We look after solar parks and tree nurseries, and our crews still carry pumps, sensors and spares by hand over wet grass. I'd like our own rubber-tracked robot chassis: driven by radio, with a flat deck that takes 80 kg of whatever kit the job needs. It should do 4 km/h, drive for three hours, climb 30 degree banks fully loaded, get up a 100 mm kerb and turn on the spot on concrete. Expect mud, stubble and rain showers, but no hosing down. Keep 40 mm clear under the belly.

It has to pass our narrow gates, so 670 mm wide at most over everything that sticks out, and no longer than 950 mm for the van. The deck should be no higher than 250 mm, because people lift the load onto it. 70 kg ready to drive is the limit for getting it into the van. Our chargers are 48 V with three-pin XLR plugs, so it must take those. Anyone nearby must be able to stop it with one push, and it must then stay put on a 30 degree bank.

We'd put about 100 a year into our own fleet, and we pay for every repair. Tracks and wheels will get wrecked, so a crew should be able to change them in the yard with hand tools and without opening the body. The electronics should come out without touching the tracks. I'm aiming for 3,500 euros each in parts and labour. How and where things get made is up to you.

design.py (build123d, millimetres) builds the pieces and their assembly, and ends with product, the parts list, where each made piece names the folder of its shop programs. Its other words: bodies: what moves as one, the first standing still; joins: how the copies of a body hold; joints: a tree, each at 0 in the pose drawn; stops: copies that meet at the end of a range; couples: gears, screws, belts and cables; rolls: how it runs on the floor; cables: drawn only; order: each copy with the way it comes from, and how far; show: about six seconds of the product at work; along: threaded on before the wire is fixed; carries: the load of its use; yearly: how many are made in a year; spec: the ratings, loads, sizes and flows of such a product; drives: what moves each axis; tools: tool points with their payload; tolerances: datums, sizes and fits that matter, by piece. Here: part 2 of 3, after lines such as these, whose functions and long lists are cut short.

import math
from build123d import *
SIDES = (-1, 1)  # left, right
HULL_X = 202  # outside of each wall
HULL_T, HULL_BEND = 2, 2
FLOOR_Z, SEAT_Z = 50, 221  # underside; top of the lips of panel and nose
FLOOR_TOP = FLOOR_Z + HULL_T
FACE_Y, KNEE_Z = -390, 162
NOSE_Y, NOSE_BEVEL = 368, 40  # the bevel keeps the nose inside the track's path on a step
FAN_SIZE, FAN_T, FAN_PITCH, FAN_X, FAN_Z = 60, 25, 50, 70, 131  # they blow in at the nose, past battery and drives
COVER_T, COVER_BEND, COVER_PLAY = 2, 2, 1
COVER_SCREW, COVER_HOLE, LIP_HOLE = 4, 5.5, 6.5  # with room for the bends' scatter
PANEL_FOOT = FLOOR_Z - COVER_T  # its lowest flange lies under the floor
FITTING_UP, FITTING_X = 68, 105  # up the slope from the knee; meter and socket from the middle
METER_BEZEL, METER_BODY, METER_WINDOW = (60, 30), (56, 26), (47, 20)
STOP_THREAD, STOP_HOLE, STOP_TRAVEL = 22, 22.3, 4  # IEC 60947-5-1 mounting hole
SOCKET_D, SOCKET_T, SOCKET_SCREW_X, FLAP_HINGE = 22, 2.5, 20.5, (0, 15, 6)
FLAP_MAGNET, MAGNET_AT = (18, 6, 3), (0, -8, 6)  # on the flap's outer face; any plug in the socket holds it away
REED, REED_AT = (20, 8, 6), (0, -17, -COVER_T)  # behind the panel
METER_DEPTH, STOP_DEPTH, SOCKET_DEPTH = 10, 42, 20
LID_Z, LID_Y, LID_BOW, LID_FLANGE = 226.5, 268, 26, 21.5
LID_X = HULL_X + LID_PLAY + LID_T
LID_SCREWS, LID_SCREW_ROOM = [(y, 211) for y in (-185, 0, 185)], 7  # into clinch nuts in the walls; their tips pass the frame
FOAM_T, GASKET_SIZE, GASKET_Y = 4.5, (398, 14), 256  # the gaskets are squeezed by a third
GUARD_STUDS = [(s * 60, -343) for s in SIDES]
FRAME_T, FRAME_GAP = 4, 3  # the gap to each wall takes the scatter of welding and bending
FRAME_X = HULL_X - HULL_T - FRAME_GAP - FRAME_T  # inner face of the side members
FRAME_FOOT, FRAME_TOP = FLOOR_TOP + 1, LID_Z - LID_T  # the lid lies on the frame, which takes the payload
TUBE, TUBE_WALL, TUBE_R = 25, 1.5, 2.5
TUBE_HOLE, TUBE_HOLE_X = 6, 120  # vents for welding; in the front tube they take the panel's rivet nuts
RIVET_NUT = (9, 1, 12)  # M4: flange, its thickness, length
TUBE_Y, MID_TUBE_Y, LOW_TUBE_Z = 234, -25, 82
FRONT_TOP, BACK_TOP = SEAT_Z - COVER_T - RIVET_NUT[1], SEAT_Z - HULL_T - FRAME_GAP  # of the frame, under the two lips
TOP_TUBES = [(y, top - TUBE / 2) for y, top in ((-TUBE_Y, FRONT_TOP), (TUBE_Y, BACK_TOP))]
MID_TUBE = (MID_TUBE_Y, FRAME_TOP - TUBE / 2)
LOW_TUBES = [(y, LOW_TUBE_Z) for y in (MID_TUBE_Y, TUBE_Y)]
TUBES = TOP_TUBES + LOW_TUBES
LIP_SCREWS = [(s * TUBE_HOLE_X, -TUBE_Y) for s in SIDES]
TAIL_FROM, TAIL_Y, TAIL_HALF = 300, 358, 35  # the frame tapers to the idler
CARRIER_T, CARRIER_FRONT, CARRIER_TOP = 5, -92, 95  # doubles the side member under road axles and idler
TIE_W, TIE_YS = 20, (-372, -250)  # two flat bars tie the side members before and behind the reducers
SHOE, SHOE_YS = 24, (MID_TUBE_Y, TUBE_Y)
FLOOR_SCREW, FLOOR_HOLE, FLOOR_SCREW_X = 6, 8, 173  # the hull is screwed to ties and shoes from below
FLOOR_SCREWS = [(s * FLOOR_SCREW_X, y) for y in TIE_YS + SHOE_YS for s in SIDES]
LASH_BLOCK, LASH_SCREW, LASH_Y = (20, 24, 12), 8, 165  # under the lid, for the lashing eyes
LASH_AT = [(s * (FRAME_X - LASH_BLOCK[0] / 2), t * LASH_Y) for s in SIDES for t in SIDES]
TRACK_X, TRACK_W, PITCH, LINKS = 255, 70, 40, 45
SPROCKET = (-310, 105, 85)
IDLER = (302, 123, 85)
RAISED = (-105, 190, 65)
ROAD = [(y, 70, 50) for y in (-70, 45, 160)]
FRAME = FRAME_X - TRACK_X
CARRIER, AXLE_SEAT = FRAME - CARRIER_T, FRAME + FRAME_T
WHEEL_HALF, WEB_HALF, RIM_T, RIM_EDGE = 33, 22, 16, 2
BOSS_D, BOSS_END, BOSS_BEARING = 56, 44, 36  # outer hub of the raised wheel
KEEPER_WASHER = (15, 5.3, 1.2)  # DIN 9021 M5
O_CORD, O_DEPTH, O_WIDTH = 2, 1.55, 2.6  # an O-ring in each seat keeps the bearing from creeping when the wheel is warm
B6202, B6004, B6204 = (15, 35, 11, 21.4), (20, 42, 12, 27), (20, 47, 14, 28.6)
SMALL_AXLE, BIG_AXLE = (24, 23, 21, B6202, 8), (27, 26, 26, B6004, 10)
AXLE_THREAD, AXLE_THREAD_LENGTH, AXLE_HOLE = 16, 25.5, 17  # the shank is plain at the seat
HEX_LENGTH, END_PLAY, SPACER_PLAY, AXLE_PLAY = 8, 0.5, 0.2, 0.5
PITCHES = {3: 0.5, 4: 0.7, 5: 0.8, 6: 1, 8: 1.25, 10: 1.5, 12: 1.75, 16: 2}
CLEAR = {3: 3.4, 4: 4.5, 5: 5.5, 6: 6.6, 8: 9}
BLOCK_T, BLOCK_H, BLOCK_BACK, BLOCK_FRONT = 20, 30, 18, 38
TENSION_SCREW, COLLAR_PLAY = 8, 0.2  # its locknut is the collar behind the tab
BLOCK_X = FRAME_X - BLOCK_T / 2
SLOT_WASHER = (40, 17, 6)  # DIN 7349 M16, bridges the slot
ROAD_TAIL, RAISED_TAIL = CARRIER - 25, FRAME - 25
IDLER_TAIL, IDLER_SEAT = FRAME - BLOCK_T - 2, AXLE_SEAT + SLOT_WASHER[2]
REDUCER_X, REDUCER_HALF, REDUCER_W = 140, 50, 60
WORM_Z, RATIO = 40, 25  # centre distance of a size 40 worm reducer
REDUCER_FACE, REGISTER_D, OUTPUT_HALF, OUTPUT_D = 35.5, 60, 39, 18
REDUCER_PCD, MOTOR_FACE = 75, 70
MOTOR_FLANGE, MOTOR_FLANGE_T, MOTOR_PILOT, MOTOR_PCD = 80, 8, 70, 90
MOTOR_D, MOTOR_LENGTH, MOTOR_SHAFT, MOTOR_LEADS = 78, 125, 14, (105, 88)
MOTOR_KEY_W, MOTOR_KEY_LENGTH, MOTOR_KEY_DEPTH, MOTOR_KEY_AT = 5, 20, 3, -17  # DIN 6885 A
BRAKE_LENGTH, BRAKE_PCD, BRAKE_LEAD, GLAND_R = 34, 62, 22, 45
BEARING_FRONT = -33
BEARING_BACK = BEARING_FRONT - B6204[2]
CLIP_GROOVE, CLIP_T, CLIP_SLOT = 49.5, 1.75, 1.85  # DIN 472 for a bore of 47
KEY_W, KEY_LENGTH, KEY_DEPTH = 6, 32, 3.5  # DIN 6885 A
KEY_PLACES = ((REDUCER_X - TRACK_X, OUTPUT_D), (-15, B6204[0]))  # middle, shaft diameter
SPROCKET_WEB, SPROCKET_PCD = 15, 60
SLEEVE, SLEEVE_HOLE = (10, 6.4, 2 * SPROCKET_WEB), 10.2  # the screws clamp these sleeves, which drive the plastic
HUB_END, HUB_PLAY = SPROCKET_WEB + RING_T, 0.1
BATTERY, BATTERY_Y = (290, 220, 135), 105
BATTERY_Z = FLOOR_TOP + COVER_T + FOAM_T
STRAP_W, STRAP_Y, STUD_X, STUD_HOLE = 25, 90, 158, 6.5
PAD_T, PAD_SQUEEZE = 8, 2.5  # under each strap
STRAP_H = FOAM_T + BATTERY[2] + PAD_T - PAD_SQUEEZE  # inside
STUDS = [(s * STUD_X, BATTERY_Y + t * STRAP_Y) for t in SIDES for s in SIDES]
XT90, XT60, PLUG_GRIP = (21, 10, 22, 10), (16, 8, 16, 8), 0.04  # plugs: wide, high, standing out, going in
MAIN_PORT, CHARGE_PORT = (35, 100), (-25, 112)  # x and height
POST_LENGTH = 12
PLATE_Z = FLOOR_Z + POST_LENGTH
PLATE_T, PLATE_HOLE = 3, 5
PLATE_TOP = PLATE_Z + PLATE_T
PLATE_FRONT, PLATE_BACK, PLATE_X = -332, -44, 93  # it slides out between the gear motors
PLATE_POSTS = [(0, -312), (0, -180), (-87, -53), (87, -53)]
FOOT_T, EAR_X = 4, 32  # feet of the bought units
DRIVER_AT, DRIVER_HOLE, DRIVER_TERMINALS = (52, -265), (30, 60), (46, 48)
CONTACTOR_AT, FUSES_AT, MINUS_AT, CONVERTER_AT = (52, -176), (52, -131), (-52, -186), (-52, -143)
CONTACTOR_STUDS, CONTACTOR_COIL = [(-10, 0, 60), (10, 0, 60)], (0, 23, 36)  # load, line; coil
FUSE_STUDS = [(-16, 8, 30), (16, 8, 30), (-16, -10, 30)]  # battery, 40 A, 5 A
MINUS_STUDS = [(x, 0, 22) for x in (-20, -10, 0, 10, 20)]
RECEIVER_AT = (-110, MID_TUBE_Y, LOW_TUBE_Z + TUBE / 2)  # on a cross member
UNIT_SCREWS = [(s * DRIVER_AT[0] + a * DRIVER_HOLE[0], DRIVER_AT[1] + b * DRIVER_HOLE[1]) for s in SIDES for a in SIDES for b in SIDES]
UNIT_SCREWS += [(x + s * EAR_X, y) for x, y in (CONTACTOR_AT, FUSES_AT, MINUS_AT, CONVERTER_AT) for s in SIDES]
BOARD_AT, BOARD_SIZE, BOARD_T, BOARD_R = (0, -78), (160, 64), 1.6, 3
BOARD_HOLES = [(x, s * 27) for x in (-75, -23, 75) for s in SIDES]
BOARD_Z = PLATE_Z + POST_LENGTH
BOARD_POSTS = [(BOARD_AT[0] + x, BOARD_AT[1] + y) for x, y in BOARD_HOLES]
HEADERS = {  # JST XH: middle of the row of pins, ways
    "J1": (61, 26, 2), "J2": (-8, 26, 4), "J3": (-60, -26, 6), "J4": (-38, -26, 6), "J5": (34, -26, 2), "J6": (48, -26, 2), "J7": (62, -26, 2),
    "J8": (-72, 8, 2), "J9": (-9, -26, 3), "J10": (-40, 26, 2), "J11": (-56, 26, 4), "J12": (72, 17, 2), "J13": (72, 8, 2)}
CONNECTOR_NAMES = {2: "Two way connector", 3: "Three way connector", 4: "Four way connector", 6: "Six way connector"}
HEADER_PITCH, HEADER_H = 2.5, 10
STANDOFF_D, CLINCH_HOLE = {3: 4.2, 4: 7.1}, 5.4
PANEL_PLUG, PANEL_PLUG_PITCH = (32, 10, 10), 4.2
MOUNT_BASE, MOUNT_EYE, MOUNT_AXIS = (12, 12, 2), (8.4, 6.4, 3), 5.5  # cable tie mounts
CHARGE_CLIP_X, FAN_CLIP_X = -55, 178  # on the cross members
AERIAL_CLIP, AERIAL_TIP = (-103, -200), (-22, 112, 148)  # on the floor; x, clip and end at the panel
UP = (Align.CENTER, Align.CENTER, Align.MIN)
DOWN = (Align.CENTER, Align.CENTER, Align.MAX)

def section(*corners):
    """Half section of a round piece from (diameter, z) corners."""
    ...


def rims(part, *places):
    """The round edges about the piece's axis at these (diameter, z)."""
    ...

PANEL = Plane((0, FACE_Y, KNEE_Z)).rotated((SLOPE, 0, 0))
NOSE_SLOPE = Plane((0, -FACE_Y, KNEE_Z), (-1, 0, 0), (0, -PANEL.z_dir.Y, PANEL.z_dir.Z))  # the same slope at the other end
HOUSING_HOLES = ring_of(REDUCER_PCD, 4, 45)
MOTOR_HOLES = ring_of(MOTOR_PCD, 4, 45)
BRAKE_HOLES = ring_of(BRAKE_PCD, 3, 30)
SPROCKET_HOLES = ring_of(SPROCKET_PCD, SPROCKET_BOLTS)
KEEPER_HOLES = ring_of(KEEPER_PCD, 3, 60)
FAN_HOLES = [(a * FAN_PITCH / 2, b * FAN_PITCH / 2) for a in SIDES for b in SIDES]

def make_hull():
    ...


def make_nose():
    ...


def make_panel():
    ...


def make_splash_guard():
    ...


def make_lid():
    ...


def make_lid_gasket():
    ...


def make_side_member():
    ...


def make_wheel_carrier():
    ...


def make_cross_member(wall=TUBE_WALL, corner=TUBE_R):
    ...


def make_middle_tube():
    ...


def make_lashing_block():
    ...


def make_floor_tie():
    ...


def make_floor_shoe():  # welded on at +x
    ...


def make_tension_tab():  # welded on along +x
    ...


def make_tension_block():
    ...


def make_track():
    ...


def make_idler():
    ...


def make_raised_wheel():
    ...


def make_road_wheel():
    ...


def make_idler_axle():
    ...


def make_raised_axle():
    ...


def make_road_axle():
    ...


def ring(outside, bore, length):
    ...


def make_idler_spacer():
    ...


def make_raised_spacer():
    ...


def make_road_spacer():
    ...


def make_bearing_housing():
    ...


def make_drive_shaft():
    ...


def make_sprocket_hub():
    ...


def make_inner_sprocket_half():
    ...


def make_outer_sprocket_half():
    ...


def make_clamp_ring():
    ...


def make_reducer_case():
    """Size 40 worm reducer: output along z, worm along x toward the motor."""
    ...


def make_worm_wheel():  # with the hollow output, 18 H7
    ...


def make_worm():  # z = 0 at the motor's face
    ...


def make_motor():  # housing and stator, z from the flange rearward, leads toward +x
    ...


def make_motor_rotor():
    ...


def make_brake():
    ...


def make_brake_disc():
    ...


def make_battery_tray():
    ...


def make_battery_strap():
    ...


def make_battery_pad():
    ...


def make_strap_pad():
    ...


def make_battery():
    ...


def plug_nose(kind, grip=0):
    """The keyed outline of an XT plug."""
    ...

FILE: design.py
def plug(kind):
    with BuildPart() as part:
        Box(*kind[:3], align=UP)
        extrude(plug_nose(kind, PLUG_GRIP), -kind[3])
    return part.part


def make_battery_plug():
    return plug(XT90)


def make_charge_plug():
    return plug(XT60)


def make_panel_plug():  # both halves, mated, with their latch
    with BuildPart() as pair:
        Box(*PANEL_PLUG, align=UP)
        with Locations((0, 0, PANEL_PLUG[2])):
            Box(12, 3.5, 3, align=UP)
    return pair.part


def make_cable_clip():  # its eye lies along y
    with BuildPart() as clip:
        Box(*MOUNT_BASE, align=UP)
        with Locations(Plane.XZ.shift_origin((0, 0, MOUNT_AXIS))):
            Cylinder(MOUNT_EYE[0] / 2, MOUNT_EYE[2])
            Hole(MOUNT_EYE[1] / 2)
    return clip.part


def make_electronics_plate():
    with BuildPart() as plate:
        with BuildSketch():
            with Locations((0, (PLATE_FRONT + PLATE_BACK) / 2)):
                RectangleRounded(2 * PLATE_X, PLATE_BACK - PLATE_FRONT, 6)
            for places, diameter in ((PLATE_POSTS, PLATE_HOLE), (UNIT_SCREWS, CLINCH_HOLE), (BOARD_POSTS, STANDOFF_D[3])):
                with Locations(*places):
                    Circle(diameter / 2, mode=Mode.SUBTRACT)
        extrude(amount=PLATE_T)
    return plate.part


def make_control_board():
    with BuildPart() as board:
        with BuildSketch():
            RectangleRounded(*BOARD_SIZE, BOARD_R)
            with Locations(*BOARD_HOLES):
                Circle(3.2 / 2, mode=Mode.SUBTRACT)
        extrude(amount=BOARD_T)
    return board.part


def header(ways):
    """A JST XH socket with its keyed plug."""
    with BuildPart() as part:
        Box((ways + 1) * HEADER_PITCH, 5.7, 7, align=UP)
        Box(ways * HEADER_PITCH + 1, 4, HEADER_H, align=UP)
    return part.part


def make_two_way_connector():
    return header(2)


def make_three_way_connector():
    return header(3)


def make_four_way_connector():
    return header(4)


def make_six_way_connector():
    return header(6)


def make_fan():  # z from the nose inward; the impeller is drawn as one with its frame
    with BuildPart() as fan:
        with BuildSketch():
            RectangleRounded(FAN_SIZE, FAN_SIZE, 4)
            Circle(FAN_SIZE / 2 - 1.5, mode=Mode.SUBTRACT)
            with Locations(*FAN_HOLES):
                Circle(COVER_SCREW / 2, mode=Mode.SUBTRACT)
        extrude(amount=FAN_T)
        with Locations((0, 0, FAN_T)):  # hub and struts
            Cylinder(14, FAN_T - 3, align=DOWN)
            Box(3, FAN_SIZE - 2, 3, align=DOWN)
            Box(FAN_SIZE - 2, 3, 3, align=DOWN)
        with Locations((0, 0, FAN_T / 2)):
            with PolarLocations(19, 7):
                Box(15, 14, 1.2, rotation=(45, 0, 0))
    return fan.part


def make_motor_driver():
    with BuildPart() as driver:
        Box(80, 130, FOOT_T, align=UP)
        Box(80, 108, 38, align=UP)
        with Locations((0, -10, 38)):
            with GridLocations(8, 0, 10, 1):
                Box(2, 88, 8, align=UP)
        with Locations((0, DRIVER_TERMINALS[0], 0)):
            Box(72, 12, DRIVER_TERMINALS[1], align=UP)
        with GridLocations(2 * DRIVER_HOLE[0], 2 * DRIVER_HOLE[1], 2, 2):
            Hole(CLEAR[4] / 2)
    return driver.part


def foot(width):
    """The base of a bought unit, with two ears."""
    with BuildSketch() as base:
        RectangleRounded(2 * EAR_X + 12, width, 4)
        with GridLocations(2 * EAR_X, 0, 2, 1):
            Circle(CLEAR[4] / 2, mode=Mode.SUBTRACT)
    return base.sketch


def make_contactor():
    with BuildPart() as contactor:
        extrude(foot(30), FOOT_T)
        Cylinder(20, 50, align=UP)
        with Locations(*CONTACTOR_STUDS):
            Cylinder(5, 10, align=DOWN)
        with Locations(CONTACTOR_COIL):
            Box(10, 6, 8, align=(Align.CENTER, Align.MAX, Align.CENTER))
    return contactor.part


def make_fuse_block():
    with BuildPart() as fuses:
        extrude(foot(36), FOOT_T)
        Box(50, 36, 22, align=UP)
        with Locations(*FUSE_STUDS):
            Cylinder(5, 8, align=DOWN)
    return fuses.part


def make_minus_terminal():
    with BuildPart() as terminal:
        extrude(foot(20), FOOT_T)
        Box(52, 20, 14, align=UP)
        with Locations(*MINUS_STUDS):
            Cylinder(4, 8, align=DOWN)
    return terminal.part


def make_converter():
    with BuildPart() as converter:
        extrude(foot(58), FOOT_T)
        Box(50, 58, 20, align=UP)
        with Locations((0, 0, 20)):
            with GridLocations(6, 0, 9, 1):
                Box(2, 58, 5, align=UP)
    return converter.part


def make_receiver():
    with BuildPart() as receiver:
        Box(46, 26, 15, align=UP)
        fillet(receiver.edges().filter_by(Axis.Z), 3)
    return receiver.part


# ---------------------------------------------------------------- panel fittings, z = 0 on the panel

def make_battery_meter():
    with BuildPart() as meter:
        with BuildSketch():
            RectangleRounded(*METER_BEZEL, 2)
        extrude(amount=3)
        chamfer(meter.edges().group_by(Axis.Z)[-1], 1)
        with BuildSketch():
            RectangleRounded(*METER_BODY, 1)
        extrude(amount=-METER_DEPTH)
        with BuildSketch(Plane.XZ):  # snap barbs
            for s in SIDES:
                edge = s * METER_BODY[0] / 2
                Polygon((edge, -COVER_T), (edge + s * 0.7, -COVER_T), (edge, -COVER_T - 5), align=None)
        extrude(amount=4, both=True)
        Box(*METER_WINDOW, 3, align=UP, mode=Mode.SUBTRACT)
        add(make_meter_display(), mode=Mode.SUBTRACT)
    return meter.part


def make_meter_display():
    with BuildPart() as display:
        Box(METER_WINDOW[0] + 2, METER_WINDOW[1] + 2, 1.5, align=UP)
    return display.part


def make_stop_switch():
    with BuildPart() as switch:
        revolve(section((0, -STOP_DEPTH), (20, -STOP_DEPTH), (20, -14), (STOP_THREAD, -14), (STOP_THREAD, 0), (29, 0), (29, 9), (26, 11), (14.2, 11),
                        (14.2, 0), (17, 0), (17, -3 - STOP_TRAVEL), (0, -3 - STOP_TRAVEL)), Axis.Z)
    return switch.part


def make_stop_button():
    with BuildPart() as button:
        revolve(section((0, -3), (16.6, -3), (16.6, 0), (14, 0), (14, 17), (35, 17), (35, 26), (0, 26)), Axis.Z)
        fillet(rims(button, (35, 26)), 3.5)
        fillet(rims(button, (35, 17)), 1)
    return button.part


def make_stop_nut():
    with BuildPart() as nut:
        with BuildSketch():
            RegularPolygon(13, 6, major_radius=False)
            Circle(STOP_THREAD / 2, mode=Mode.SUBTRACT)
        extrude(amount=4)
    return nut.part


def make_charging_socket():
    hinge = Plane.YZ.shift_origin(FLAP_HINGE)
    with BuildPart() as socket:
        with BuildSketch() as flange:
            Polygon((-29, 0), (0, -15.5), (29, 0), (0, 15.5), align=None)
            fillet(flange.vertices().filter_by_position(Axis.X, -1, 1), 14)
            fillet(flange.vertices().filter_by_position(Axis.Y, -1, 1), 4)
        extrude(amount=SOCKET_T)
        Cylinder(SOCKET_D / 2, SOCKET_DEPTH, align=DOWN)
        with Locations((0, FLAP_HINGE[1], 0)):
            Box(29, 7, SOCKET_T, align=UP)
            with GridLocations(25, 0, 2, 1):
                Box(4, 7, FLAP_HINGE[2], align=UP)
        with Locations(hinge):
            with Locations((0, 0, -12.5), (0, 0, 12.5)):
                Cylinder(3.5, 4)
            Cylinder(1, 29)
        with BuildSketch(Plane.XY.offset(SOCKET_T)):  # XLR face: a groove for the plug's shell, and three sunk contacts
            Circle(9.6)
            Circle(7.9, mode=Mode.SUBTRACT)
            with PolarLocations(4, 3, 90):
                Circle(1.3)
        extrude(amount=-12, mode=Mode.SUBTRACT)
        with GridLocations(2 * SOCKET_SCREW_X, 0, 2, 1):
            Hole(CLEAR[3] / 2)
    return socket.part


def make_socket_flap():
    with BuildPart() as flap:
        with BuildSketch(Plane.XY.offset(SOCKET_T)):
            Ellipse(16.5, 13.5)
            Rectangle(20.6, 12, align=(Align.CENTER, Align.MIN))
            with Locations((0, -12)):
                RectangleRounded(12, 7, 2)
            with Locations((0, 11)):
                Rectangle(40, 10, align=(Align.CENTER, Align.MIN), mode=Mode.SUBTRACT)
        extrude(amount=3.5)
        with Locations((0, 12.5, 5)):
            Box(20.6, 5, 2)
        with Locations(Plane.YZ.shift_origin(FLAP_HINGE)):
            Cylinder(3.3, 20.6)
            Cylinder(1.1, 20.6, mode=Mode.SUBTRACT)
    return flap.part


def make_flap_magnet():
    with BuildPart() as magnet:
        Box(*FLAP_MAGNET, align=UP)
    return magnet.part


def make_reed_switch():
    with BuildPart() as reed:
        Box(*REED, align=DOWN)
    return reed.part


# ---------------------------------------------------------------- standard parts

CAP_HEADS = {4: (7, 4, 3), 5: (8.5, 5, 4), 6: (10, 6, 5)}  # ISO 4762: across, high, key
BUTTON_HEADS = {3: (5.7, 1.65, 2), 4: (7.6, 2.2, 2.5), 6: (10.5, 3.3, 4), 8: (14, 4.4, 5), 10: (17.5, 5.5, 6)}  # ISO 7380
BUTTON_FLANGES = {4: (9.4, 0.8), 6: (13.6, 1.2)}  # ISO 7380-2: across, thick
HEX_HEADS = {4: (7, 2.8), 8: (13, 5.3)}  # ISO 4017: flats, high
LOCK_NUTS = {3: (5.5, 2.4, 4), 5: (8, 4.7, 6.2), 8: (13, 6.8, 9.2), 16: (24, 14.8, 19.6)}  # ISO 7040: flats, hexagon, height
WASHERS = {4: (9, 4.3, 0.8), 5: (10, 5.3, 1), 6: (12, 6.4, 1.6), 8: (16, 8.4, 1.6), 16: (30, 17, 3)}  # ISO 7089
THICK_WASHERS = {8: (21, 8.4, 4), 10: (25, 10.5, 4)}  # DIN 7349


def screw(size, length, button=False):
    across, high, key = (BUTTON_HEADS if button else CAP_HEADS)[size]
    top = [(across, 0.15 * high), (0.9 * across, 0.4 * high), (0.7 * across, 0.75 * high), (0.42 * across, high)] if button else \
        [(across, 0.9 * high), (0.9 * across, high)]
    with BuildPart() as part:
        revolve(section((0, -length), (0.8 * size, -length), (size, 0.1 * size - length), (size, 0), (across, 0), *top, (0, high)), Axis.Z)
        with BuildSketch(Plane.XY.offset(high)):
            RegularPolygon(key / 2, 6, major_radius=False)
        extrude(amount=-0.55 * high, mode=Mode.SUBTRACT)
    return part.part


def flanged_screw(size, length):
    with BuildPart() as part:
        add(screw(size, length, button=True))
        Cylinder(BUTTON_FLANGES[size][0] / 2, BUTTON_FLANGES[size][1], align=UP)
    return part.part


def bolt(size, length):
    flats, high = HEX_HEADS[size]
    with BuildPart() as part:
        with BuildSketch():
            RegularPolygon(flats / 2, 6, major_radius=False)
        extrude(amount=high)
        Cylinder(size / 2, length, align=DOWN)
    return part.part


def lock_nut(size):
    flats, hexagon, height = LOCK_NUTS[size]
    with BuildPart() as nut:
        with BuildSketch():
            RegularPolygon(flats / 2, 6, major_radius=False)
        extrude(amount=hexagon)
        revolve(section((0, hexagon), (0.94 * flats, hexagon), (0.8 * flats, height), (0, height)), Axis.Z)
        Hole(size / 2)
    return nut.part


def race(bearing, inner):
    """One ring of a sealed ball bearing; the outer one carries balls and seals."""
    bore, outside, width, split = bearing
    with BuildPart() as part:
        add(ring(split, bore, width) if inner else ring(outside, split + 0.1, width))
        chamfer(rims(part, *[(bore if inner else outside, z) for z in (0, width)]), 0.5)
    return part.part


def o_ring(bearing):
    with BuildPart() as part:
        Torus((bearing[1] + O_CORD) / 2, O_CORD / 2)
    return part.part


def key(width, length):
    """A round-ended key along z, standing on y = 0."""
    with BuildPart() as part:
        with BuildSketch(Plane.ZX):
            SlotOverall(length, width)
        extrude(amount=width)
    return part.part


def make_road_inner_ring(): return race(B6202, True)
def make_road_outer_ring(): return race(B6202, False)
def make_wheel_inner_ring(): return race(B6004, True)
def make_wheel_outer_ring(): return race(B6004, False)
def make_drive_inner_ring(): return race(B6204, True)
def make_drive_outer_ring(): return race(B6204, False)
def make_road_o_ring(): return o_ring(B6202)
def make_wheel_o_ring(): return o_ring(B6004)
def make_shaft_key(): return key(KEY_W, KEY_LENGTH)
def make_motor_key(): return key(MOTOR_KEY_W, MOTOR_KEY_LENGTH)
def make_cover_screw(): return bolt(COVER_SCREW, 10)
def make_tension_screw(): return bolt(TENSION_SCREW, 45)
def make_floor_screw(): return flanged_screw(FLOOR_SCREW, 10)
def make_flange_screw(): return flanged_screw(COVER_SCREW, 16)
def make_small_screw(): return screw(3, 10, button=True)
def make_road_end_screw(): return screw(8, 20, button=True)
def make_end_screw(): return screw(10, 20, button=True)
def make_unit_screw(): return screw(4, 10)
def make_brake_screw(): return screw(4, 40)
def make_motor_screw(): return screw(5, 16)
def make_housing_screw(): return screw(6, 35)
def make_sprocket_screw(): return screw(6, 40)
def make_socket_nut(): return lock_nut(3)
def make_strap_nut(): return lock_nut(5)
def make_tension_nut(): return lock_nut(8)
def make_axle_nut(): return lock_nut(16)
def make_cover_washer(): return ring(*WASHERS[4])
def make_idler_washer(): return ring(*SLOT_WASHER)
def make_sprocket_sleeve(): return ring(*SLEEVE)
def make_strap_washer(): return ring(*WASHERS[5])
def make_housing_washer(): return ring(*WASHERS[6])
def make_tension_washer(): return ring(*WASHERS[8])
def make_keeper_washer(): return ring(*KEEPER_WASHER)
def make_axle_washer(): return ring(*WASHERS[16])
def make_road_end_washer(): return ring(*THICK_WASHERS[8])
def make_end_washer(): return ring(*THICK_WASHERS[10])
def make_plate_standoff(): return ring(STANDOFF_D[4], 4, POST_LENGTH)
def make_board_standoff(): return ring(STANDOFF_D[3], 3, POST_LENGTH)


def make_strap_stud():
    with BuildPart() as stud:
        Cylinder(5 / 2, 16, align=UP)
    return stud.part


def make_keeper_screw():  # 4.8 x 13, with a cross recess
    with BuildPart() as part:
        revolve(section((0, -13), (1, -13), (4.8, -9.2), (4.8, 0), (9.1, 0), (9.1, 2.3), (6.1, 4), (0, 4)), Axis.Z)
        with Locations((0, 0, 4)):
            Box(5, 1, 2, align=DOWN, mode=Mode.SUBTRACT)
            Box(1, 5, 2, align=DOWN, mode=Mode.SUBTRACT)
    return part.part


def make_rivet_nut():  # z = 0 under its flange; the bulge behind the wall is left out
    flange, thick, length = RIVET_NUT
    with BuildPart() as nut:
        revolve(section((COVER_SCREW, thick), (flange, thick), (flange, 0), (TUBE_HOLE, 0), (TUBE_HOLE, thick - length), (COVER_SCREW, thick - length)), Axis.Z)
    return nut.part


def make_lashing_eye():  # DIN 580 M8, z = 0 under its collar
    with BuildPart() as eye:
        revolve(section((0, -13), (LASH_SCREW, -13), (LASH_SCREW, 0), (20, 0), (20, 6), (0, 6)), Axis.Z)
        with Locations(Plane.YZ.shift_origin((0, 0, 18))):
            Torus(14, 4)
    return eye.part


def make_clinch_nut():
    with BuildPart() as nut:
        revolve(section((4, -0.9), (CLINCH_HOLE, -0.9), (CLINCH_HOLE, 0), (7.9, 0), (7.9, 2), (4, 2)), Axis.Z)
    return nut.part


def make_circlip():
    with BuildPart() as clip:
        with BuildSketch():
            Circle(CLIP_GROOVE / 2)
            with Locations((1, 0)):
                Circle(21.2, mode=Mode.SUBTRACT)
            with Locations((20.5, -6.5), (20.5, 6.5)):
                Circle(3)
                Circle(1.25, mode=Mode.SUBTRACT)
            Rectangle(30, 7, align=(Align.MIN, Align.CENTER), mode=Mode.SUBTRACT)
        extrude(amount=CLIP_T)
    return clip.part


# ---------------------------------------------------------------- places

FLIP = Rot(180, 0, 0)
MOTOR_Y, MOTOR_Z = SPROCKET[0] + MOTOR_FACE, SPROCKET[1] + WORM_Z
STRAP_Z = FLOOR_TOP + COVER_T


def hub_at(side, wheel, out=0):
    """On a wheel's axis, so far outward from the middle of the track."""
    return Location(Plane((side * (TRACK_X + out), wheel[0], wheel[1]), (0, side, 0), (side, 0, 0)))


def side_view(x):
    """For what is drawn in (y, z)."""
    return Location(Plane.YZ.offset(x))


def motor_at(side, back=0):
    return Location(Plane((side * REDUCER_X, MOTOR_Y + back, MOTOR_Z), (-side, 0, 0), (0, 1, 0)))


def tab_at(side, out=0):
    """On a tension screw's axis, so far beyond the frame's tail."""
    return Location(Plane((side * BLOCK_X, TAIL_Y + out, IDLER[1]), (side, 0, 0), (0, 1, 0)))


def fan_at(side):
    return Location(Plane((side * FAN_X, NOSE_Y - HULL_T, FAN_Z), (1, 0, 0), (0, -1, 0)))


def fitting_at(x, height=0, slope=PANEL):
    return Location(slope) * Pos(x, FITTING_UP, height)


def plug_at(place):
    return Location(Plane.XZ.offset(BATTERY[1] / 2 - BATTERY_Y)) * Pos(place[0], BATTERY_Z + place[1])


def header_at(name):
    x, y, _ = HEADERS[name]
    return Pos(BOARD_AT[0] + x, BOARD_AT[1] + y, BOARD_Z + BOARD_T)


def headers_of(ways):
    return [header_at(name) for name in HEADERS if HEADERS[name][2] == ways]


ROADS = [(s, wheel) for s in SIDES for wheel in ROAD]
BIG_WHEELS = [(s, wheel, front) for wheel, front in ((RAISED, BOSS_BEARING), (IDLER, WEB_HALF)) for s in SIDES]
ENDS = [hub_at(s, wheel, front) for s, wheel, front in BIG_WHEELS] + [hub_at(s, SPROCKET, HUB_END) for s in SIDES]
NUT_SEATS = [hub_at(s, RAISED, FRAME) * FLIP for s in SIDES] + [hub_at(*place, CARRIER) * FLIP for place in ROADS]
KEEPER_SEATS = [hub_at(s, RAISED, -WEB_HALF) * Pos(hole) * FLIP for s in SIDES for hole in KEEPER_HOLES]
ROAD_RACES = [hub_at(s, wheel, z) for s, wheel in ROADS for z in (-WEB_HALF, WEB_HALF - B6202[2])]
BIG_RACES = [hub_at(s, wheel, z) for s, wheel, front in BIG_WHEELS for z in (-WEB_HALF, front - B6004[2])]
HOUSING_SEATS = [hub_at(s, SPROCKET, AXLE_SEAT) * Pos(hole) for s in SIDES for hole in HOUSING_HOLES]
COVER_SEATS = [hub_at(s, hole, LID_X - TRACK_X) for s in SIDES for hole in LID_SCREWS] + [Pos(x, y, PLATE_TOP) for x, y in PLATE_POSTS]
CLINCH_SEATS = [Pos(x, y, PLATE_Z) * FLIP for x, y in UNIT_SCREWS]
CLINCH_SEATS += [hub_at(s, hole, HULL_X - HULL_T - TRACK_X) * FLIP for s in SIDES for hole in LID_SCREWS]
FLOOR_SEATS = [Pos(x, y, PANEL_FOOT if y == TIE_YS[0] else FLOOR_Z) * FLIP for x, y in FLOOR_SCREWS]
FLANGE_SEATS = [Pos(x, y, SEAT_Z) for x, y in LIP_SCREWS] + [fan_at(s) * Pos(x, y, -HULL_T) * FLIP for s in SIDES for x, y in FAN_HOLES]
STUD_SEATS = [Pos(x, y, STRAP_Z + COVER_T) for x, y in STUDS] + [Pos(x, y, FLOOR_TOP + COVER_T) for x, y in GUARD_STUDS]
SMALL_SEATS = [Pos(x, y, BOARD_Z + BOARD_T) for x, y in BOARD_POSTS] + [fitting_at(FITTING_X + s * SOCKET_SCREW_X, SOCKET_T) for s in SIDES]
PANEL_PLUG_AT = Location(Plane((0, TUBE / 2 - TUBE_Y, TOP_TUBES[0][1]), (1, 0, 0), (0, 1, 0)))
CLIPS = [Pos(CHARGE_CLIP_X, -TUBE_Y, TOP_TUBES[0][1] - TUBE / 2) * FLIP, Pos(*AERIAL_CLIP, FLOOR_TOP),
         Location(Plane((AERIAL_TIP[0], FACE_Y + COVER_T, AERIAL_TIP[1]), (1, 0, 0), (0, 1, 0)))]
CLIPS += [Pos(s * FAN_CLIP_X, y, z + TUBE / 2) for s in (1, -1) for y, z in LOW_TUBES]  # the fans' leads right, the nose stop's left
STRAP_YS = [BATTERY_Y + t * STRAP_Y for t in SIDES]


def copies(part, places):
    return [place * part for place in places]


if __name__ == "__main__":
    assembly = Compound(children=[
        Location() * make_hull(),  # Hull-1
        Location() * make_nose(),  # Nose-1
        Location() * make_panel(),  # Panel-1
        Location() * make_lid(),  # Lid-1
        *copies(make_lid_gasket(), [Pos(0, s * GASKET_Y, FRAME_TOP - FOAM_T) for s in SIDES]),  # Lid gasket
        *copies(make_side_member(), [side_view(x) for x in (-FRAME_X - FRAME_T, FRAME_X)]),  # Side member
        *copies(make_wheel_carrier(), [side_view(x) for x in (-FRAME_X, FRAME_X - CARRIER_T)]),  # Wheel carrier
        *copies(make_cross_member(), [Pos(0, *TUBES[0]) * FLIP] + [Pos(0, y, z) for y, z in TUBES[1:]]),  # Cross member
        Pos(0, *MID_TUBE) * make_middle_tube(),  # Middle tube-1
        *copies(make_lashing_block(), [Pos(x, y, FRAME_TOP - LASH_BLOCK[2]) for x, y in LASH_AT]),  # Lashing block
        *copies(make_lashing_eye(), [Pos(x, y, LID_Z) for x, y in LASH_AT]),  # Lashing eye
        *copies(make_floor_tie(), [Pos(0, y, FLOOR_TOP) for y in TIE_YS]),  # Floor tie
        *copies(make_floor_shoe(), [Pos(s * FLOOR_SCREW_X, y, FLOOR_TOP) * Rot(0, 0, 90 - 90 * s) for s in SIDES for y in SHOE_YS]),  # Floor shoe
        *copies(make_tension_tab(), [tab_at(s) for s in SIDES]),  # Tension tab
        *copies(make_rivet_nut(), [Pos(x, y, FRONT_TOP) for x, y in LIP_SCREWS]),  # Rivet nut
        *copies(make_floor_screw(), FLOOR_SEATS),  # Floor screw
        *copies(make_flange_screw(), FLANGE_SEATS),  # Flange screw
        *copies(make_fan(), [fan_at(s) for s in SIDES]),  # Fan
        Location() * make_splash_guard(),  # Splash guard-1
        *copies(make_cover_washer(), COVER_SEATS),  # Cover washer
        *copies(make_cover_screw(), [seat * Pos(0, 0, WASHERS[4][2]) for seat in COVER_SEATS]),  # Cover screw
        *copies(make_track(), [side_view(s * TRACK_X) for s in SIDES]),  # Track

        *copies(make_road_axle(), [hub_at(*place) for place in ROADS]),  # Road axle
        *copies(make_road_wheel(), [hub_at(*place) for place in ROADS]),  # Road wheel
        *copies(make_road_inner_ring(), ROAD_RACES),  # Road inner ring
        *copies(make_road_outer_ring(), ROAD_RACES),  # Road outer ring
        *copies(make_road_o_ring(), [place * Pos(0, 0, B6202[2] / 2) for place in ROAD_RACES]),  # Road O-ring
        *copies(make_road_spacer(), [hub_at(*place, B6202[2] - WEB_HALF) for place in ROADS]),  # Road spacer
        *copies(make_road_end_washer(), [hub_at(*place, WEB_HALF) for place in ROADS]),  # Road end washer
        *copies(make_road_end_screw(), [hub_at(*place, WEB_HALF + THICK_WASHERS[8][2]) for place in ROADS]),  # Road end screw

        *copies(make_raised_axle(), [hub_at(s, RAISED) for s in SIDES]),  # Raised axle
        *copies(make_raised_wheel(), [hub_at(s, RAISED) for s in SIDES]),  # Raised wheel
        *copies(make_raised_spacer(), [hub_at(s, RAISED, B6004[2] - WEB_HALF) for s in SIDES]),  # Raised spacer
        *copies(make_keeper_washer(), KEEPER_SEATS),  # Keeper washer
        *copies(make_keeper_screw(), [seat * Pos(0, 0, KEEPER_WASHER[2]) for seat in KEEPER_SEATS]),  # Keeper screw
        *copies(make_idler_axle(), [hub_at(s, IDLER) for s in SIDES]),  # Idler axle
        *copies(make_idler_washer(), [hub_at(s, IDLER, AXLE_SEAT) for s in SIDES]),  # Idler washer
        *copies(make_idler(), [hub_at(s, IDLER) for s in SIDES]),  # Idler
        *copies(make_idler_spacer(), [hub_at(s, IDLER, B6004[2] - WEB_HALF) for s in SIDES]),  # Idler spacer
        *copies(make_wheel_inner_ring(), BIG_RACES),  # Wheel inner ring
        *copies(make_wheel_outer_ring(), BIG_RACES),  # Wheel outer ring
        *copies(make_wheel_o_ring(), [place * Pos(0, 0, B6004[2] / 2) for place in BIG_RACES]),  # Wheel O-ring
        *copies(make_axle_washer(), NUT_SEATS),  # Axle washer
        *copies(make_axle_nut(), [seat * Pos(0, 0, WASHERS[16][2]) for seat in NUT_SEATS]),  # Axle nut
        *copies(make_end_washer(), ENDS),  # End washer
        *copies(make_end_screw(), [end * Pos(0, 0, THICK_WASHERS[10][2]) for end in ENDS]),  # End screw
        *copies(make_tension_block(), [Pos(s * BLOCK_X, *IDLER[:2]) for s in SIDES]),  # Tension block
        *copies(make_tension_washer(), [tab_at(s, CARRIER_T) for s in SIDES]),  # Tension washer
        *copies(make_tension_screw(), [tab_at(s, CARRIER_T + WASHERS[8][2]) for s in SIDES]),  # Tension screw
        *copies(make_tension_nut(), [tab_at(s, -COLLAR_PLAY) * FLIP for s in SIDES]),  # Tension nut

        *copies(make_reducer_case(), [side_view(s * REDUCER_X) * Pos(SPROCKET[:2]) for s in SIDES]),  # Reducer case
        *copies(make_worm_wheel(), [hub_at(s, SPROCKET, REDUCER_X - TRACK_X) for s in SIDES]),  # Worm wheel
        *copies(make_worm(), [motor_at(s) for s in SIDES]),  # Worm
        *copies(make_motor(), [motor_at(s) for s in SIDES]),  # Motor
        *copies(make_motor_rotor(), [motor_at(s) for s in SIDES]),  # Motor rotor
        *copies(make_motor_key(), [motor_at(s, MOTOR_KEY_AT) * Pos(0, MOTOR_SHAFT / 2 - MOTOR_KEY_DEPTH) for s in SIDES]),  # Motor key
        *copies(make_motor_screw(), [motor_at(s, MOTOR_FLANGE_T) * Pos(hole) for s in SIDES for hole in MOTOR_HOLES]),  # Motor screw
        *copies(make_brake(), [motor_at(s, MOTOR_LENGTH) for s in SIDES]),  # Brake
        *copies(make_brake_disc(), [motor_at(s, MOTOR_LENGTH) for s in SIDES]),  # Brake disc
        *copies(make_brake_screw(), [motor_at(s, MOTOR_LENGTH + BRAKE_LENGTH) * Pos(hole) for s in SIDES for hole in BRAKE_HOLES]),  # Brake screw
        *copies(make_bearing_housing(), [hub_at(s, SPROCKET) for s in SIDES]),  # Bearing housing
        *copies(make_housing_washer(), HOUSING_SEATS),  # Housing washer
        *copies(make_housing_screw(), [seat * Pos(0, 0, WASHERS[6][2]) for seat in HOUSING_SEATS]),  # Housing screw
        *copies(make_drive_shaft(), [hub_at(s, SPROCKET) for s in SIDES]),  # Drive shaft
        *copies(make_shaft_key(), [hub_at(s, SPROCKET, z) * Pos(0, d / 2 - KEY_DEPTH) for s in SIDES for z, d in KEY_PLACES]),  # Shaft key
        *copies(make_drive_inner_ring(), [hub_at(s, SPROCKET, BEARING_BACK) for s in SIDES]),  # Drive inner ring
        *copies(make_drive_outer_ring(), [hub_at(s, SPROCKET, BEARING_BACK) for s in SIDES]),  # Drive outer ring
        *copies(make_circlip(), [hub_at(s, SPROCKET, BEARING_FRONT) for s in SIDES]),  # Circlip
        *copies(make_sprocket_hub(), [hub_at(s, SPROCKET) * Rot(0, 0, 90) for s in SIDES]),  # Sprocket hub
        *copies(make_inner_sprocket_half(), [hub_at(s, SPROCKET) * FLIP for s in SIDES]),  # Inner sprocket half
        *copies(make_outer_sprocket_half(), [hub_at(s, SPROCKET) for s in SIDES]),  # Outer sprocket half
        *copies(make_sprocket_sleeve(), [hub_at(s, SPROCKET, -SPROCKET_WEB) * Pos(hole) for s in SIDES for hole in SPROCKET_HOLES]),  # Sprocket sleeve
        *copies(make_clamp_ring(), [hub_at(s, SPROCKET, SPROCKET_WEB) for s in SIDES]),  # Clamp ring
        *copies(make_sprocket_screw(), [hub_at(s, SPROCKET, HUB_END) * Pos(hole) for s in SIDES for hole in SPROCKET_HOLES]),  # Sprocket screw

        *copies(make_strap_stud(), [Pos(x, y, FLOOR_Z) for x, y in STUDS + GUARD_STUDS]),  # Strap stud
        Pos(0, BATTERY_Y, FLOOR_TOP) * make_battery_tray(),  # Battery tray-1
        Pos(0, BATTERY_Y, STRAP_Z) * make_battery_pad(),  # Battery pad-1
        Pos(0, BATTERY_Y, BATTERY_Z) * make_battery(),  # Battery-1
        plug_at(MAIN_PORT) * make_battery_plug(),  # Battery plug-1
        plug_at(CHARGE_PORT) * make_charge_plug(),  # Charge plug-1

        *copies(make_battery_strap(), [Pos(0, y, STRAP_Z) for y in STRAP_YS]),  # Battery strap
        *copies(make_strap_pad(), [Pos(0, y, STRAP_Z + STRAP_H - PAD_T) for y in STRAP_YS]),  # Strap pad
        *copies(make_strap_washer(), STUD_SEATS),  # Strap washer
        *copies(make_strap_nut(), [seat * Pos(0, 0, WASHERS[5][2]) for seat in STUD_SEATS]),  # Strap nut

        *copies(make_plate_standoff(), [Pos(x, y, FLOOR_Z) for x, y in PLATE_POSTS]),  # Plate standoff
        Pos(0, 0, PLATE_Z) * make_electronics_plate(),  # Electronics plate-1
        *copies(make_clinch_nut(), CLINCH_SEATS),  # Clinch nut
        *copies(make_unit_screw(), [Pos(x, y, PLATE_TOP + FOOT_T) for x, y in UNIT_SCREWS]),  # Unit screw
        *copies(make_motor_driver(), [Pos(s * DRIVER_AT[0], DRIVER_AT[1], PLATE_TOP) for s in SIDES]),  # Motor driver
        Pos(*CONTACTOR_AT, PLATE_TOP) * make_contactor(),  # Contactor-1
        Pos(*FUSES_AT, PLATE_TOP) * make_fuse_block(),  # Fuse block-1
        Pos(*MINUS_AT, PLATE_TOP) * make_minus_terminal(),  # Minus terminal-1
        Pos(*CONVERTER_AT, PLATE_TOP) * make_converter(),  # Converter-1
        Pos(RECEIVER_AT) * make_receiver(),  # Receiver-1
        *copies(make_board_standoff(), [Pos(x, y, PLATE_Z) for x, y in BOARD_POSTS]),  # Board standoff
        Pos(*BOARD_AT, BOARD_Z) * make_control_board(),  # Control board-1
        *copies(make_two_way_connector(), headers_of(2)),  # Two way connector
        *copies(make_three_way_connector(), headers_of(3)),  # Three way connector
        *copies(make_four_way_connector(), headers_of(4)),  # Four way connector
        *copies(make_six_way_connector(), headers_of(6)),  # Six way connector
        *copies(make_small_screw(), SMALL_SEATS),  # Small screw
        PANEL_PLUG_AT * make_panel_plug(),  # Panel plug-1
        *copies(make_cable_clip(), CLIPS),  # Cable clip

        fitting_at(-FITTING_X) * make_battery_meter(),  # Battery meter-1
        fitting_at(-FITTING_X) * make_meter_display(),  # Meter display-1
        *copies(make_stop_switch(), [fitting_at(0, 0, slope) for slope in (PANEL, NOSE_SLOPE)]),  # Stop switch
        *copies(make_stop_button(), [fitting_at(0, 0, slope) for slope in (PANEL, NOSE_SLOPE)]),  # Stop button
        *copies(make_stop_nut(), [fitting_at(0, -COVER_T, slope) * FLIP for slope in (PANEL, NOSE_SLOPE)]),  # Stop nut
        fitting_at(FITTING_X) * make_charging_socket(),  # Charging socket-1
        fitting_at(FITTING_X) * make_socket_flap(),  # Socket flap-1
        fitting_at(FITTING_X) * Pos(MAGNET_AT) * make_flap_magnet(),  # Flap magnet-1
        fitting_at(FITTING_X) * Pos(REED_AT) * make_reed_switch(),  # Reed switch-1
        *copies(make_socket_nut(), [fitting_at(FITTING_X + s * SOCKET_SCREW_X, -COVER_T) * FLIP for s in SIDES]),  # Socket nut
    ])


# ---------------------------------------------------------------- product

def named(piece, first=1, count=1):
    return [f"{piece}-{k}" for k in range(first, first + count)]


def each(n, *pieces):
    """Copy n of each piece; (piece, count) gives the n-th set of so many."""
    sets = [piece if isinstance(piece, tuple) else (piece, 1) for piece in pieces]
    return [name for piece, count in sets for name in named(piece, (n - 1) * count + 1, count)]


def put(names, way=(0, 0, 1), travel=60):
    return {"put": [names] if isinstance(names, str) else names, "from": list(way), "travel": travel}


def group(name, first, *steps):
    return {"group": name, "steps": [{"put": [first] if isinstance(first, str) else first}, *steps]}


def thread(size, start, end, male=False, pitch=None):
    return {"male": male, "d": size, "pitch": pitch or PITCHES[size], "from": list(start), "to": list(end)}


def made(folder, material, finish, **more):
    return {"folder": folder, "material": material, "finish": finish, **more}


def axle_threads(kind, tail, front):
    return [thread(AXLE_THREAD, (0, 0, tail), (0, 0, tail + AXLE_THREAD_LENGTH), male=True),
            thread(kind[4], (0, 0, front - END_PLAY), (0, 0, front - END_PLAY - 19))]


SHEET, BAR, STAINLESS, STEEL = "aluminium 5052-H32", "aluminium 6061-T6", "stainless steel 304", "steel C45"
WHEEL_PLASTIC = "HDPE"
GREY, BLACK, ANODISED, BLACK_ZINC = "#6f8c9a paint", "#17181c plastic", "#1d1e22 anodised aluminium", "#1d1e22 zinc steel"
MOTOR_NAME = "brushless motor 48 V 500 W 3000 rpm 1.6 N m, 80 mm flange, with Hall sensor encoder"
REDUCER_NAME = f"worm gearbox reducer size 40, {RATIO}:1, hollow output 18"
BRAKE_NAME = "spring-applied brake 24 V 10 W 2 N m"
STOP_NAME = "emergency stop button 22 mm, twist release, normally closed, 60 V 10 A"
SOCKET_NAME = "charging socket XLR female 3 pin 60 V 10 A with sprung sealing flap"
METER_NAME = "battery meter 48 V 0.3 W, snap-in"
REED_NAME = "sealed reed switch with bar magnet, self-adhesive, closes within 20 mm"

pieces = {
    "Hull": made("hull", SHEET, GREY),
    "Nose": made("nose", SHEET, GREY),
    "Panel": made("panel", SHEET, GREY),
    "Lid": made("lid", SHEET, GREY),
    "Lid gasket": made("lid_gasket", "foam", "black foam"),
    "Splash guard": made("splash_guard", SHEET, "black paint"),
    "Side member": made("side_member", STAINLESS, "stainless steel"),
    "Wheel carrier": made("wheel_carrier", STAINLESS, "stainless steel"),
    "Cross member": made("cross_member", STAINLESS, "stainless steel"),
    "Middle tube": made("middle_tube", STAINLESS, "stainless steel"),
    "Lashing block": made("lashing_block", STAINLESS, "stainless steel", threads=[thread(LASH_SCREW, (0, 0, 0), (0, 0, LASH_BLOCK[2]))]),
    "Floor tie": made("floor_tie", STAINLESS, "stainless steel",
                      threads=[thread(FLOOR_SCREW, (s * FLOOR_SCREW_X, 0, 0), (s * FLOOR_SCREW_X, 0, CARRIER_T)) for s in SIDES]),
    "Floor shoe": made("floor_shoe", STAINLESS, "stainless steel", threads=[thread(FLOOR_SCREW, (0, 0, 0), (0, 0, CARRIER_T))]),
    "Tension tab": made("tension_tab", STAINLESS, "stainless steel"),
    "Road axle": made("road_axle", STEEL, BLACK_ZINC, threads=axle_threads(SMALL_AXLE, ROAD_TAIL, WEB_HALF)),
    "Raised axle": made("raised_axle", STEEL, "zinc steel", threads=axle_threads(BIG_AXLE, RAISED_TAIL, BOSS_BEARING)),
    "Idler axle": made("idler_axle", STEEL, BLACK_ZINC, threads=axle_threads(BIG_AXLE, IDLER_TAIL, WEB_HALF)),
    "Road wheel": made("road_wheel", WHEEL_PLASTIC, BLACK),
    "Raised wheel": made("raised_wheel", WHEEL_PLASTIC, BLACK),
    "Idler": made("idler", WHEEL_PLASTIC, BLACK),
    "Road spacer": made("road_spacer", BAR, "aluminium"),
    "Raised spacer": made("raised_spacer", BAR, "aluminium"),
    "Idler spacer": made("idler_spacer", BAR, "aluminium"),
    "Tension block": made("tension_block", STAINLESS, "stainless steel",
                          threads=[thread(8, (0, BLOCK_FRONT, 0), (0, 9, 0)), thread(16, (-BLOCK_T / 2, 0, 0), (BLOCK_T / 2, 0, 0))]),
    "Bearing housing": made("bearing_housing", BAR, ANODISED),
    "Drive shaft": made("drive_shaft", "alloy steel 42CrMo4", "zinc steel"),
    "Sprocket hub": made("sprocket_hub", STEEL, BLACK_ZINC),
    "Inner sprocket half": made("inner_sprocket_half", WHEEL_PLASTIC, BLACK),
    "Outer sprocket half": made("outer_sprocket_half", WHEEL_PLASTIC, BLACK),
    "Clamp ring": made("clamp_ring", SHEET, ANODISED),
    "Battery tray": made("battery_tray", SHEET, "aluminium"),
    "Battery strap": made("battery_strap", SHEET, "aluminium"),
    "Battery pad": made("battery_pad", "foam", "black foam"),
    "Strap pad": made("strap_pad", "foam", "black foam"),
    "Electronics plate": made("electronics_plate", SHEET, ANODISED),
    "Control board": made("control_board", "FR4", "green"),

    "Track": {"bought": "rubber track 70 x 40 x 45, endless belt on cords", "material": "rubber", "finish": "black rubber", "grams": 2050},
    "Reducer case": {"bought": REDUCER_NAME, "material": "aluminium A380", "finish": "aluminium", "grams": 1350,
                     "threads": [thread(6, (x, y, s * REDUCER_FACE), (x, y, s * (REDUCER_FACE - 14))) for s in SIDES for x, y in HOUSING_HOLES]
                     + [thread(5, (MOTOR_FACE, WORM_Z + y, z), (MOTOR_FACE - 10, WORM_Z + y, z)) for y, z in MOTOR_HOLES]},
    "Worm wheel": {"bought": REDUCER_NAME, "material": "phosphor bronze", "finish": "bronze", "grams": 650},
    "Worm": {"bought": REDUCER_NAME, "material": "case-hardening steel 16MnCr5", "finish": "steel", "grams": 300},
    "Motor": {"bought": MOTOR_NAME, "finish": "black paint", "grams": 2000,
              "threads": [thread(4, (x, y, MOTOR_LENGTH), (x, y, MOTOR_LENGTH - 10)) for x, y in BRAKE_HOLES]},
    "Motor rotor": {"bought": MOTOR_NAME, "finish": "steel", "grams": 700},
    "Brake": {"bought": BRAKE_NAME, "finish": "black paint", "grams": 500},
    "Brake disc": {"bought": BRAKE_NAME, "finish": "steel", "grams": 40},
    "Battery": {"bought": "lithium battery pack 48 V 40 Ah with protection board (BMS), thermistor, carry handle, and fused charge port with blocking diode",
                "finish": "#24457a plastic", "grams": 12000},
    "Battery plug": {"bought": "XT90 plug 60 V 45 A", "finish": "yellow plastic", "grams": 8},
    "Charge plug": {"bought": "XT60 plug 60 V 30 A", "finish": "yellow plastic", "grams": 4},
    "Panel plug": {"bought": "latching 4-way plug and socket, 4.2 pitch, 9 A", "finish": "white plastic", "grams": 5},
    "Cable clip": {"bought": "self-adhesive cable tie mount 12 x 12 with tie", "material": "PA6", "finish": BLACK, "grams": 0.5},
    "Motor driver": {"bought": "brushless motor driver 48 V 25 A, Hall input, PWM speed input, tacho and ready outputs, covered terminals",
                     "finish": "black paint", "grams": 380},
    "Contactor": {"bought": "sealed DC contactor 60 V 50 A, coil 24 V 3 W, with insulating stud caps", "finish": BLACK, "grams": 150},
    "Fuse block": {"bought": "fuse block 58 V with MIDI fuse 40 A, blade fuse 5 A and insulating stud caps", "finish": BLACK, "grams": 70},
    "Minus terminal": {"bought": "bus bar terminal block 5 studs 60 V 100 A with insulating stud caps", "finish": BLACK, "grams": 60},
    "Converter": {"bought": "potted DC-DC converter 48 V to 24 V 3 A, common minus", "finish": "aluminium", "grams": 110},
    "Fan": {"bought": "fan 60 x 60 x 25, 24 V 4 W, 60 m3/h, IP68, with M4 inserts", "finish": BLACK, "grams": 80,
            "threads": [thread(COVER_SCREW, (x, y, 0), (x, y, FAN_T)) for x, y in FAN_HOLES]},
    "Receiver": {"bought": "radio receiver 2.4 GHz 5 V, PWM outputs, with aerial lead", "finish": BLACK, "grams": 15},
    **{name: {"bought": f"JST XH {ways}-way socket and plug 3 A", "finish": "white plastic", "grams": ways / 4} for ways, name in CONNECTOR_NAMES.items()},
    "Battery meter": {"bought": METER_NAME, "material": "ABS", "finish": BLACK, "grams": 18},
    "Meter display": {"bought": METER_NAME, "finish": "#5b2f3d plastic", "grams": 3},
    "Stop switch": {"bought": STOP_NAME, "finish": "chrome", "grams": 40, "threads": [thread(STOP_THREAD, (0, 0, 0), (0, 0, -14), True, 1)]},
    "Stop button": {"bought": STOP_NAME, "finish": "#d9344a plastic", "grams": 12},
    "Stop nut": {"bought": "panel nut M22x1", "finish": "chrome", "grams": 6, "threads": [thread(STOP_THREAD, (0, 0, 0), (0, 0, 4), pitch=1)]},
    "Charging socket": {"bought": SOCKET_NAME, "finish": BLACK, "grams": 16},
    "Socket flap": {"bought": SOCKET_NAME, "finish": BLACK, "grams": 4},
    "Flap magnet": {"bought": REED_NAME, "finish": BLACK, "grams": 3},
    "Reed switch": {"bought": REED_NAME, "finish": BLACK, "grams": 3},

    # All bearings have two rubber seals (2RS); these and the balls are drawn with the outer ring
    "Road inner ring": {"bought": "BEARING 6202"}, "Road outer ring": {"bought": "BEARING 6202"},
    "Wheel inner ring": {"bought": "BEARING 6004"}, "Wheel outer ring": {"bought": "BEARING 6004"},
    "Drive inner ring": {"bought": "BEARING 6204"}, "Drive outer ring": {"bought": "BEARING 6204"},
    "Road O-ring": {"bought": "ORING 35x2", "material": "rubber NBR"}, "Wheel O-ring": {"bought": "ORING 42x2", "material": "rubber NBR"},
    "Circlip": {"bought": "circlip DIN 472 47x1.75", "material": "spring steel", "finish": "blackened steel", "grams": 6, "flexible": True},
    "Shaft key": {"bought": "parallel key DIN 6885 A 6x6x32", "material": "steel C45", "finish": "steel", "grams": 8.7},
    "Motor key": {"bought": "parallel key DIN 6885 A 5x5x20", "material": "steel C45", "finish": "steel", "grams": 3.7},
    "Road end washer": {"bought": "thick washer DIN 7349 M8", "material": STAINLESS, "finish": "stainless steel", "grams": 9},
    "Idler washer": {"bought": "thick washer DIN 7349 M16", "material": STAINLESS, "finish": "stainless steel", "grams": 49},
    "Sprocket sleeve": {"bought": "spacer sleeve 10 x 6.4 x 30", "material": BAR, "finish": "aluminium", "grams": 3.8},
    "End washer": {"bought": "thick washer DIN 7349 M10", "material": STAINLESS, "finish": "stainless steel", "grams": 13},
    "Keeper washer": {"bought": "large washer DIN 9021 M5", "material": STAINLESS, "finish": "stainless steel", "grams": 1.5},
    "Lashing eye": {"bought": "eye bolt DIN 580 M8", "material": STAINLESS, "finish": "stainless steel", "grams": 55,
                    "threads": [thread(LASH_SCREW, (0, 0, 0), (0, 0, -13), male=True)]},
    "Rivet nut": {"bought": "blind rivet nut M4, flat head", "material": STAINLESS, "finish": "stainless steel", "grams": 1.7,
                  "threads": [thread(COVER_SCREW, (0, 0, -4), (0, 0, RIVET_NUT[1] - RIVET_NUT[2]))]},
    "Floor screw": {"bought": "flanged button head screw ISO 7380-2 M6x10 with thread lock", "material": STAINLESS, "finish": "stainless steel", "grams": 4.2,
                    "threads": [thread(FLOOR_SCREW, (0, 0, 0), (0, 0, -10), male=True)]},
    "Flange screw": {"bought": "flanged button head screw ISO 7380-2 M4x16 with thread lock", "material": STAINLESS, "finish": "stainless steel", "grams": 2.2,
                     "threads": [thread(COVER_SCREW, (0, 0, 0), (0, 0, -16), male=True)]},
}
pieces |= {name: {"bought": size, "material": STAINLESS, "finish": "stainless steel"} for name, size in {
    "Cover screw": "ISO4017 M4x10 with thread lock", "Small screw": "ISO7380 M3x10 with nylon locking patch",
    "Unit screw": "ISO4762 M4x10 with thread lock", "Keeper screw": "TAPPING 4.8x13",
    "Road end screw": "ISO7380 M8x20 with thread lock", "End screw": "ISO7380 M10x20 with thread lock", "Tension screw": "ISO4017 M8x45",
    "Brake screw": "ISO4762 M4x40 with thread lock", "Motor screw": "ISO4762 M5x16 with thread lock",
    "Housing screw": "ISO4762 M6x35 with thread lock", "Sprocket screw": "ISO4762 M6x40 with thread lock", "Cover washer": "ISO7089 M4",
    "Socket nut": "ISO10511 M3", "Strap nut": "ISO7040 M5", "Tension nut": "ISO7040 M8", "Axle nut": "ISO7040 M16",
    "Strap washer": "ISO7089 M5", "Housing washer": "ISO7089 M6", "Tension washer": "ISO7089 M8", "Axle washer": "ISO7089 M16",
    "Strap stud": "STUD M5x16", "Plate standoff": "STANDOFF M4x12", "Board standoff": "STANDOFF M3x12", "Clinch nut": "CLINCH M4"}.items()}

NORMAL, BACK, FRONT, BELOW = tuple(PANEL.z_dir), (0, -1, 0), (0, 1, 0), (0, 0, -1)
UNDER, LEFT, RIGHT = tuple(-PANEL.z_dir), (-1, 0, 0), (1, 0, 0)
NOSE_NORMAL, NOSE_UNDER = tuple(NOSE_SLOPE.z_dir), tuple(-NOSE_SLOPE.z_dir)
CONNECTORS = [copy for ways, name in CONNECTOR_NAMES.items() for copy in named(name, 1, len(headers_of(ways)))]
FLOOR_PARTS = named("Strap stud", 1, len(STUD_SEATS)) + named("Plate standoff", 1, len(PLATE_POSTS))
PLATE_PARTS = named("Clinch nut", 1, len(UNIT_SCREWS)) + named("Board standoff", 1, len(BOARD_POSTS))
WALL_NUTS = [named("Clinch nut", len(UNIT_SCREWS) + 1 + k * len(LID_SCREWS), len(LID_SCREWS)) for k in (0, 1)]

bodies = {"hull": ["Hull-1"], "stop button": ["Stop button-1"], "nose stop button": ["Stop button-2"], "socket flap": ["Socket flap-1", "Flap magnet-1"]}
joints = [
    {"name": "stop", "type": "slide", "on": "hull", "moves": "stop button", "at": tuple(fitting_at(0).position), "axis": UNDER, "range": [0, STOP_TRAVEL],
     "holds_by": ["Stop switch-1", "Stop button-1"]},  # by its own spring and latch; the twist that frees it is left out
    {"name": "nose stop", "type": "slide", "on": "hull", "moves": "nose stop button", "at": tuple(fitting_at(0, 0, NOSE_SLOPE).position),
     "axis": NOSE_UNDER, "range": [0, STOP_TRAVEL], "holds_by": ["Stop switch-2", "Stop button-2"]},
    {"name": "flap", "type": "hinge", "on": "hull", "moves": "socket flap", "at": tuple((fitting_at(FITTING_X) * Pos(FLAP_HINGE)).position),
     "axis": [-1, 0, 0], "range": [0, 100], "holds_by": "hand"}]  # its own spring shuts it
stops = [{"joint": joint, "at": at, "between": [f"Stop button-{n}", f"Stop switch-{n}"]}
         for n, joint in ((1, "stop"), (2, "nose stop")) for at in (0, STOP_TRAVEL)]
joins = [["Nose-1", "Hull-1", "weld"]]  # TIG corner seams, ground flush
joins += [[*each(n, "Wheel carrier", "Side member"), "weld"] for n in (1, 2)]  # TIG along both edges, pinned through the axle holes
joins += [[tube, side, "weld"] for tube in named("Cross member", 1, len(TOP_TUBES)) for side in named("Side member", 1, 2)]  # TIG, in a jig
joins += [[tube, side, "weld"] for tube in named("Cross member", len(TOP_TUBES) + 1, len(LOW_TUBES)) for side in named("Wheel carrier", 1, 2)]
joins += [["Middle tube-1", side, "weld"] for side in named("Side member", 1, 2)]
joins += [[block, f"Side member-{n}", "weld"] for n in (1, 2) for block in each(n, ("Lashing block", 2))]
joins += [[tie, side, "weld"] for tie in named("Floor tie", 1, 2) for side in named("Side member", 1, 2)]
joins += [[shoe, f"Wheel carrier-{n}", "weld"] for n in (1, 2) for shoe in each(n, ("Floor shoe", 2))]
joins += [[*each(n, "Tension tab", plate), "weld"] for n in (1, 2) for plate in ("Side member", "Wheel carrier")]
joins += [[name, "Cross member-1", "crimp"] for name in named("Rivet nut", 1, 2)]
joins += [[name, "Hull-1", "press"] for name in FLOOR_PARTS + WALL_NUTS[0] + WALL_NUTS[1]]  # these and the next are self-clinching
joins += [[name, "Electronics plate-1", "press"] for name in PLATE_PARTS]
joins += [[name, "Lid-1", "glue"] for name in named("Lid gasket", 1, 2)]  # self-adhesive foam
joins += [["Receiver-1", "Cross member-3", "glue"]]  # on double-sided foam tape
joins += [["Flap magnet-1", "Socket flap-1", "glue"], ["Reed switch-1", "Panel-1", "glue"]]
joins += [["Battery pad-1", "Battery tray-1", "glue"], ["Battery meter-1", "Panel-1", "snap"]]
joins += [[*each(n, "Strap pad", "Battery strap"), "glue"] for n in (1, 2)]
joins += [[name, "Battery-1", "press"] for name in each(1, "Battery plug", "Charge plug")]  # held by their sprung contacts, pulled by hand
joins += [[name, base, "glue"] for name, base in zip(named("Cable clip", 1, len(CLIPS)), ("Cross member-1", "Hull-1", "Panel-1", *2 * ("Cross member-3", "Cross member-4")))]
joins += [["Panel plug-1", "Cross member-1", "glue"]]  # one half lies in a self-adhesive clip
joins += [[name, "Control board-1", "solder"] for name in CONNECTORS]  # only the sockets are soldered; their plugs pull out
couples, drives, rolling = [], [], []
axle_steps, drive_steps, wheel_steps, last_wheel_steps = [], [], [], []
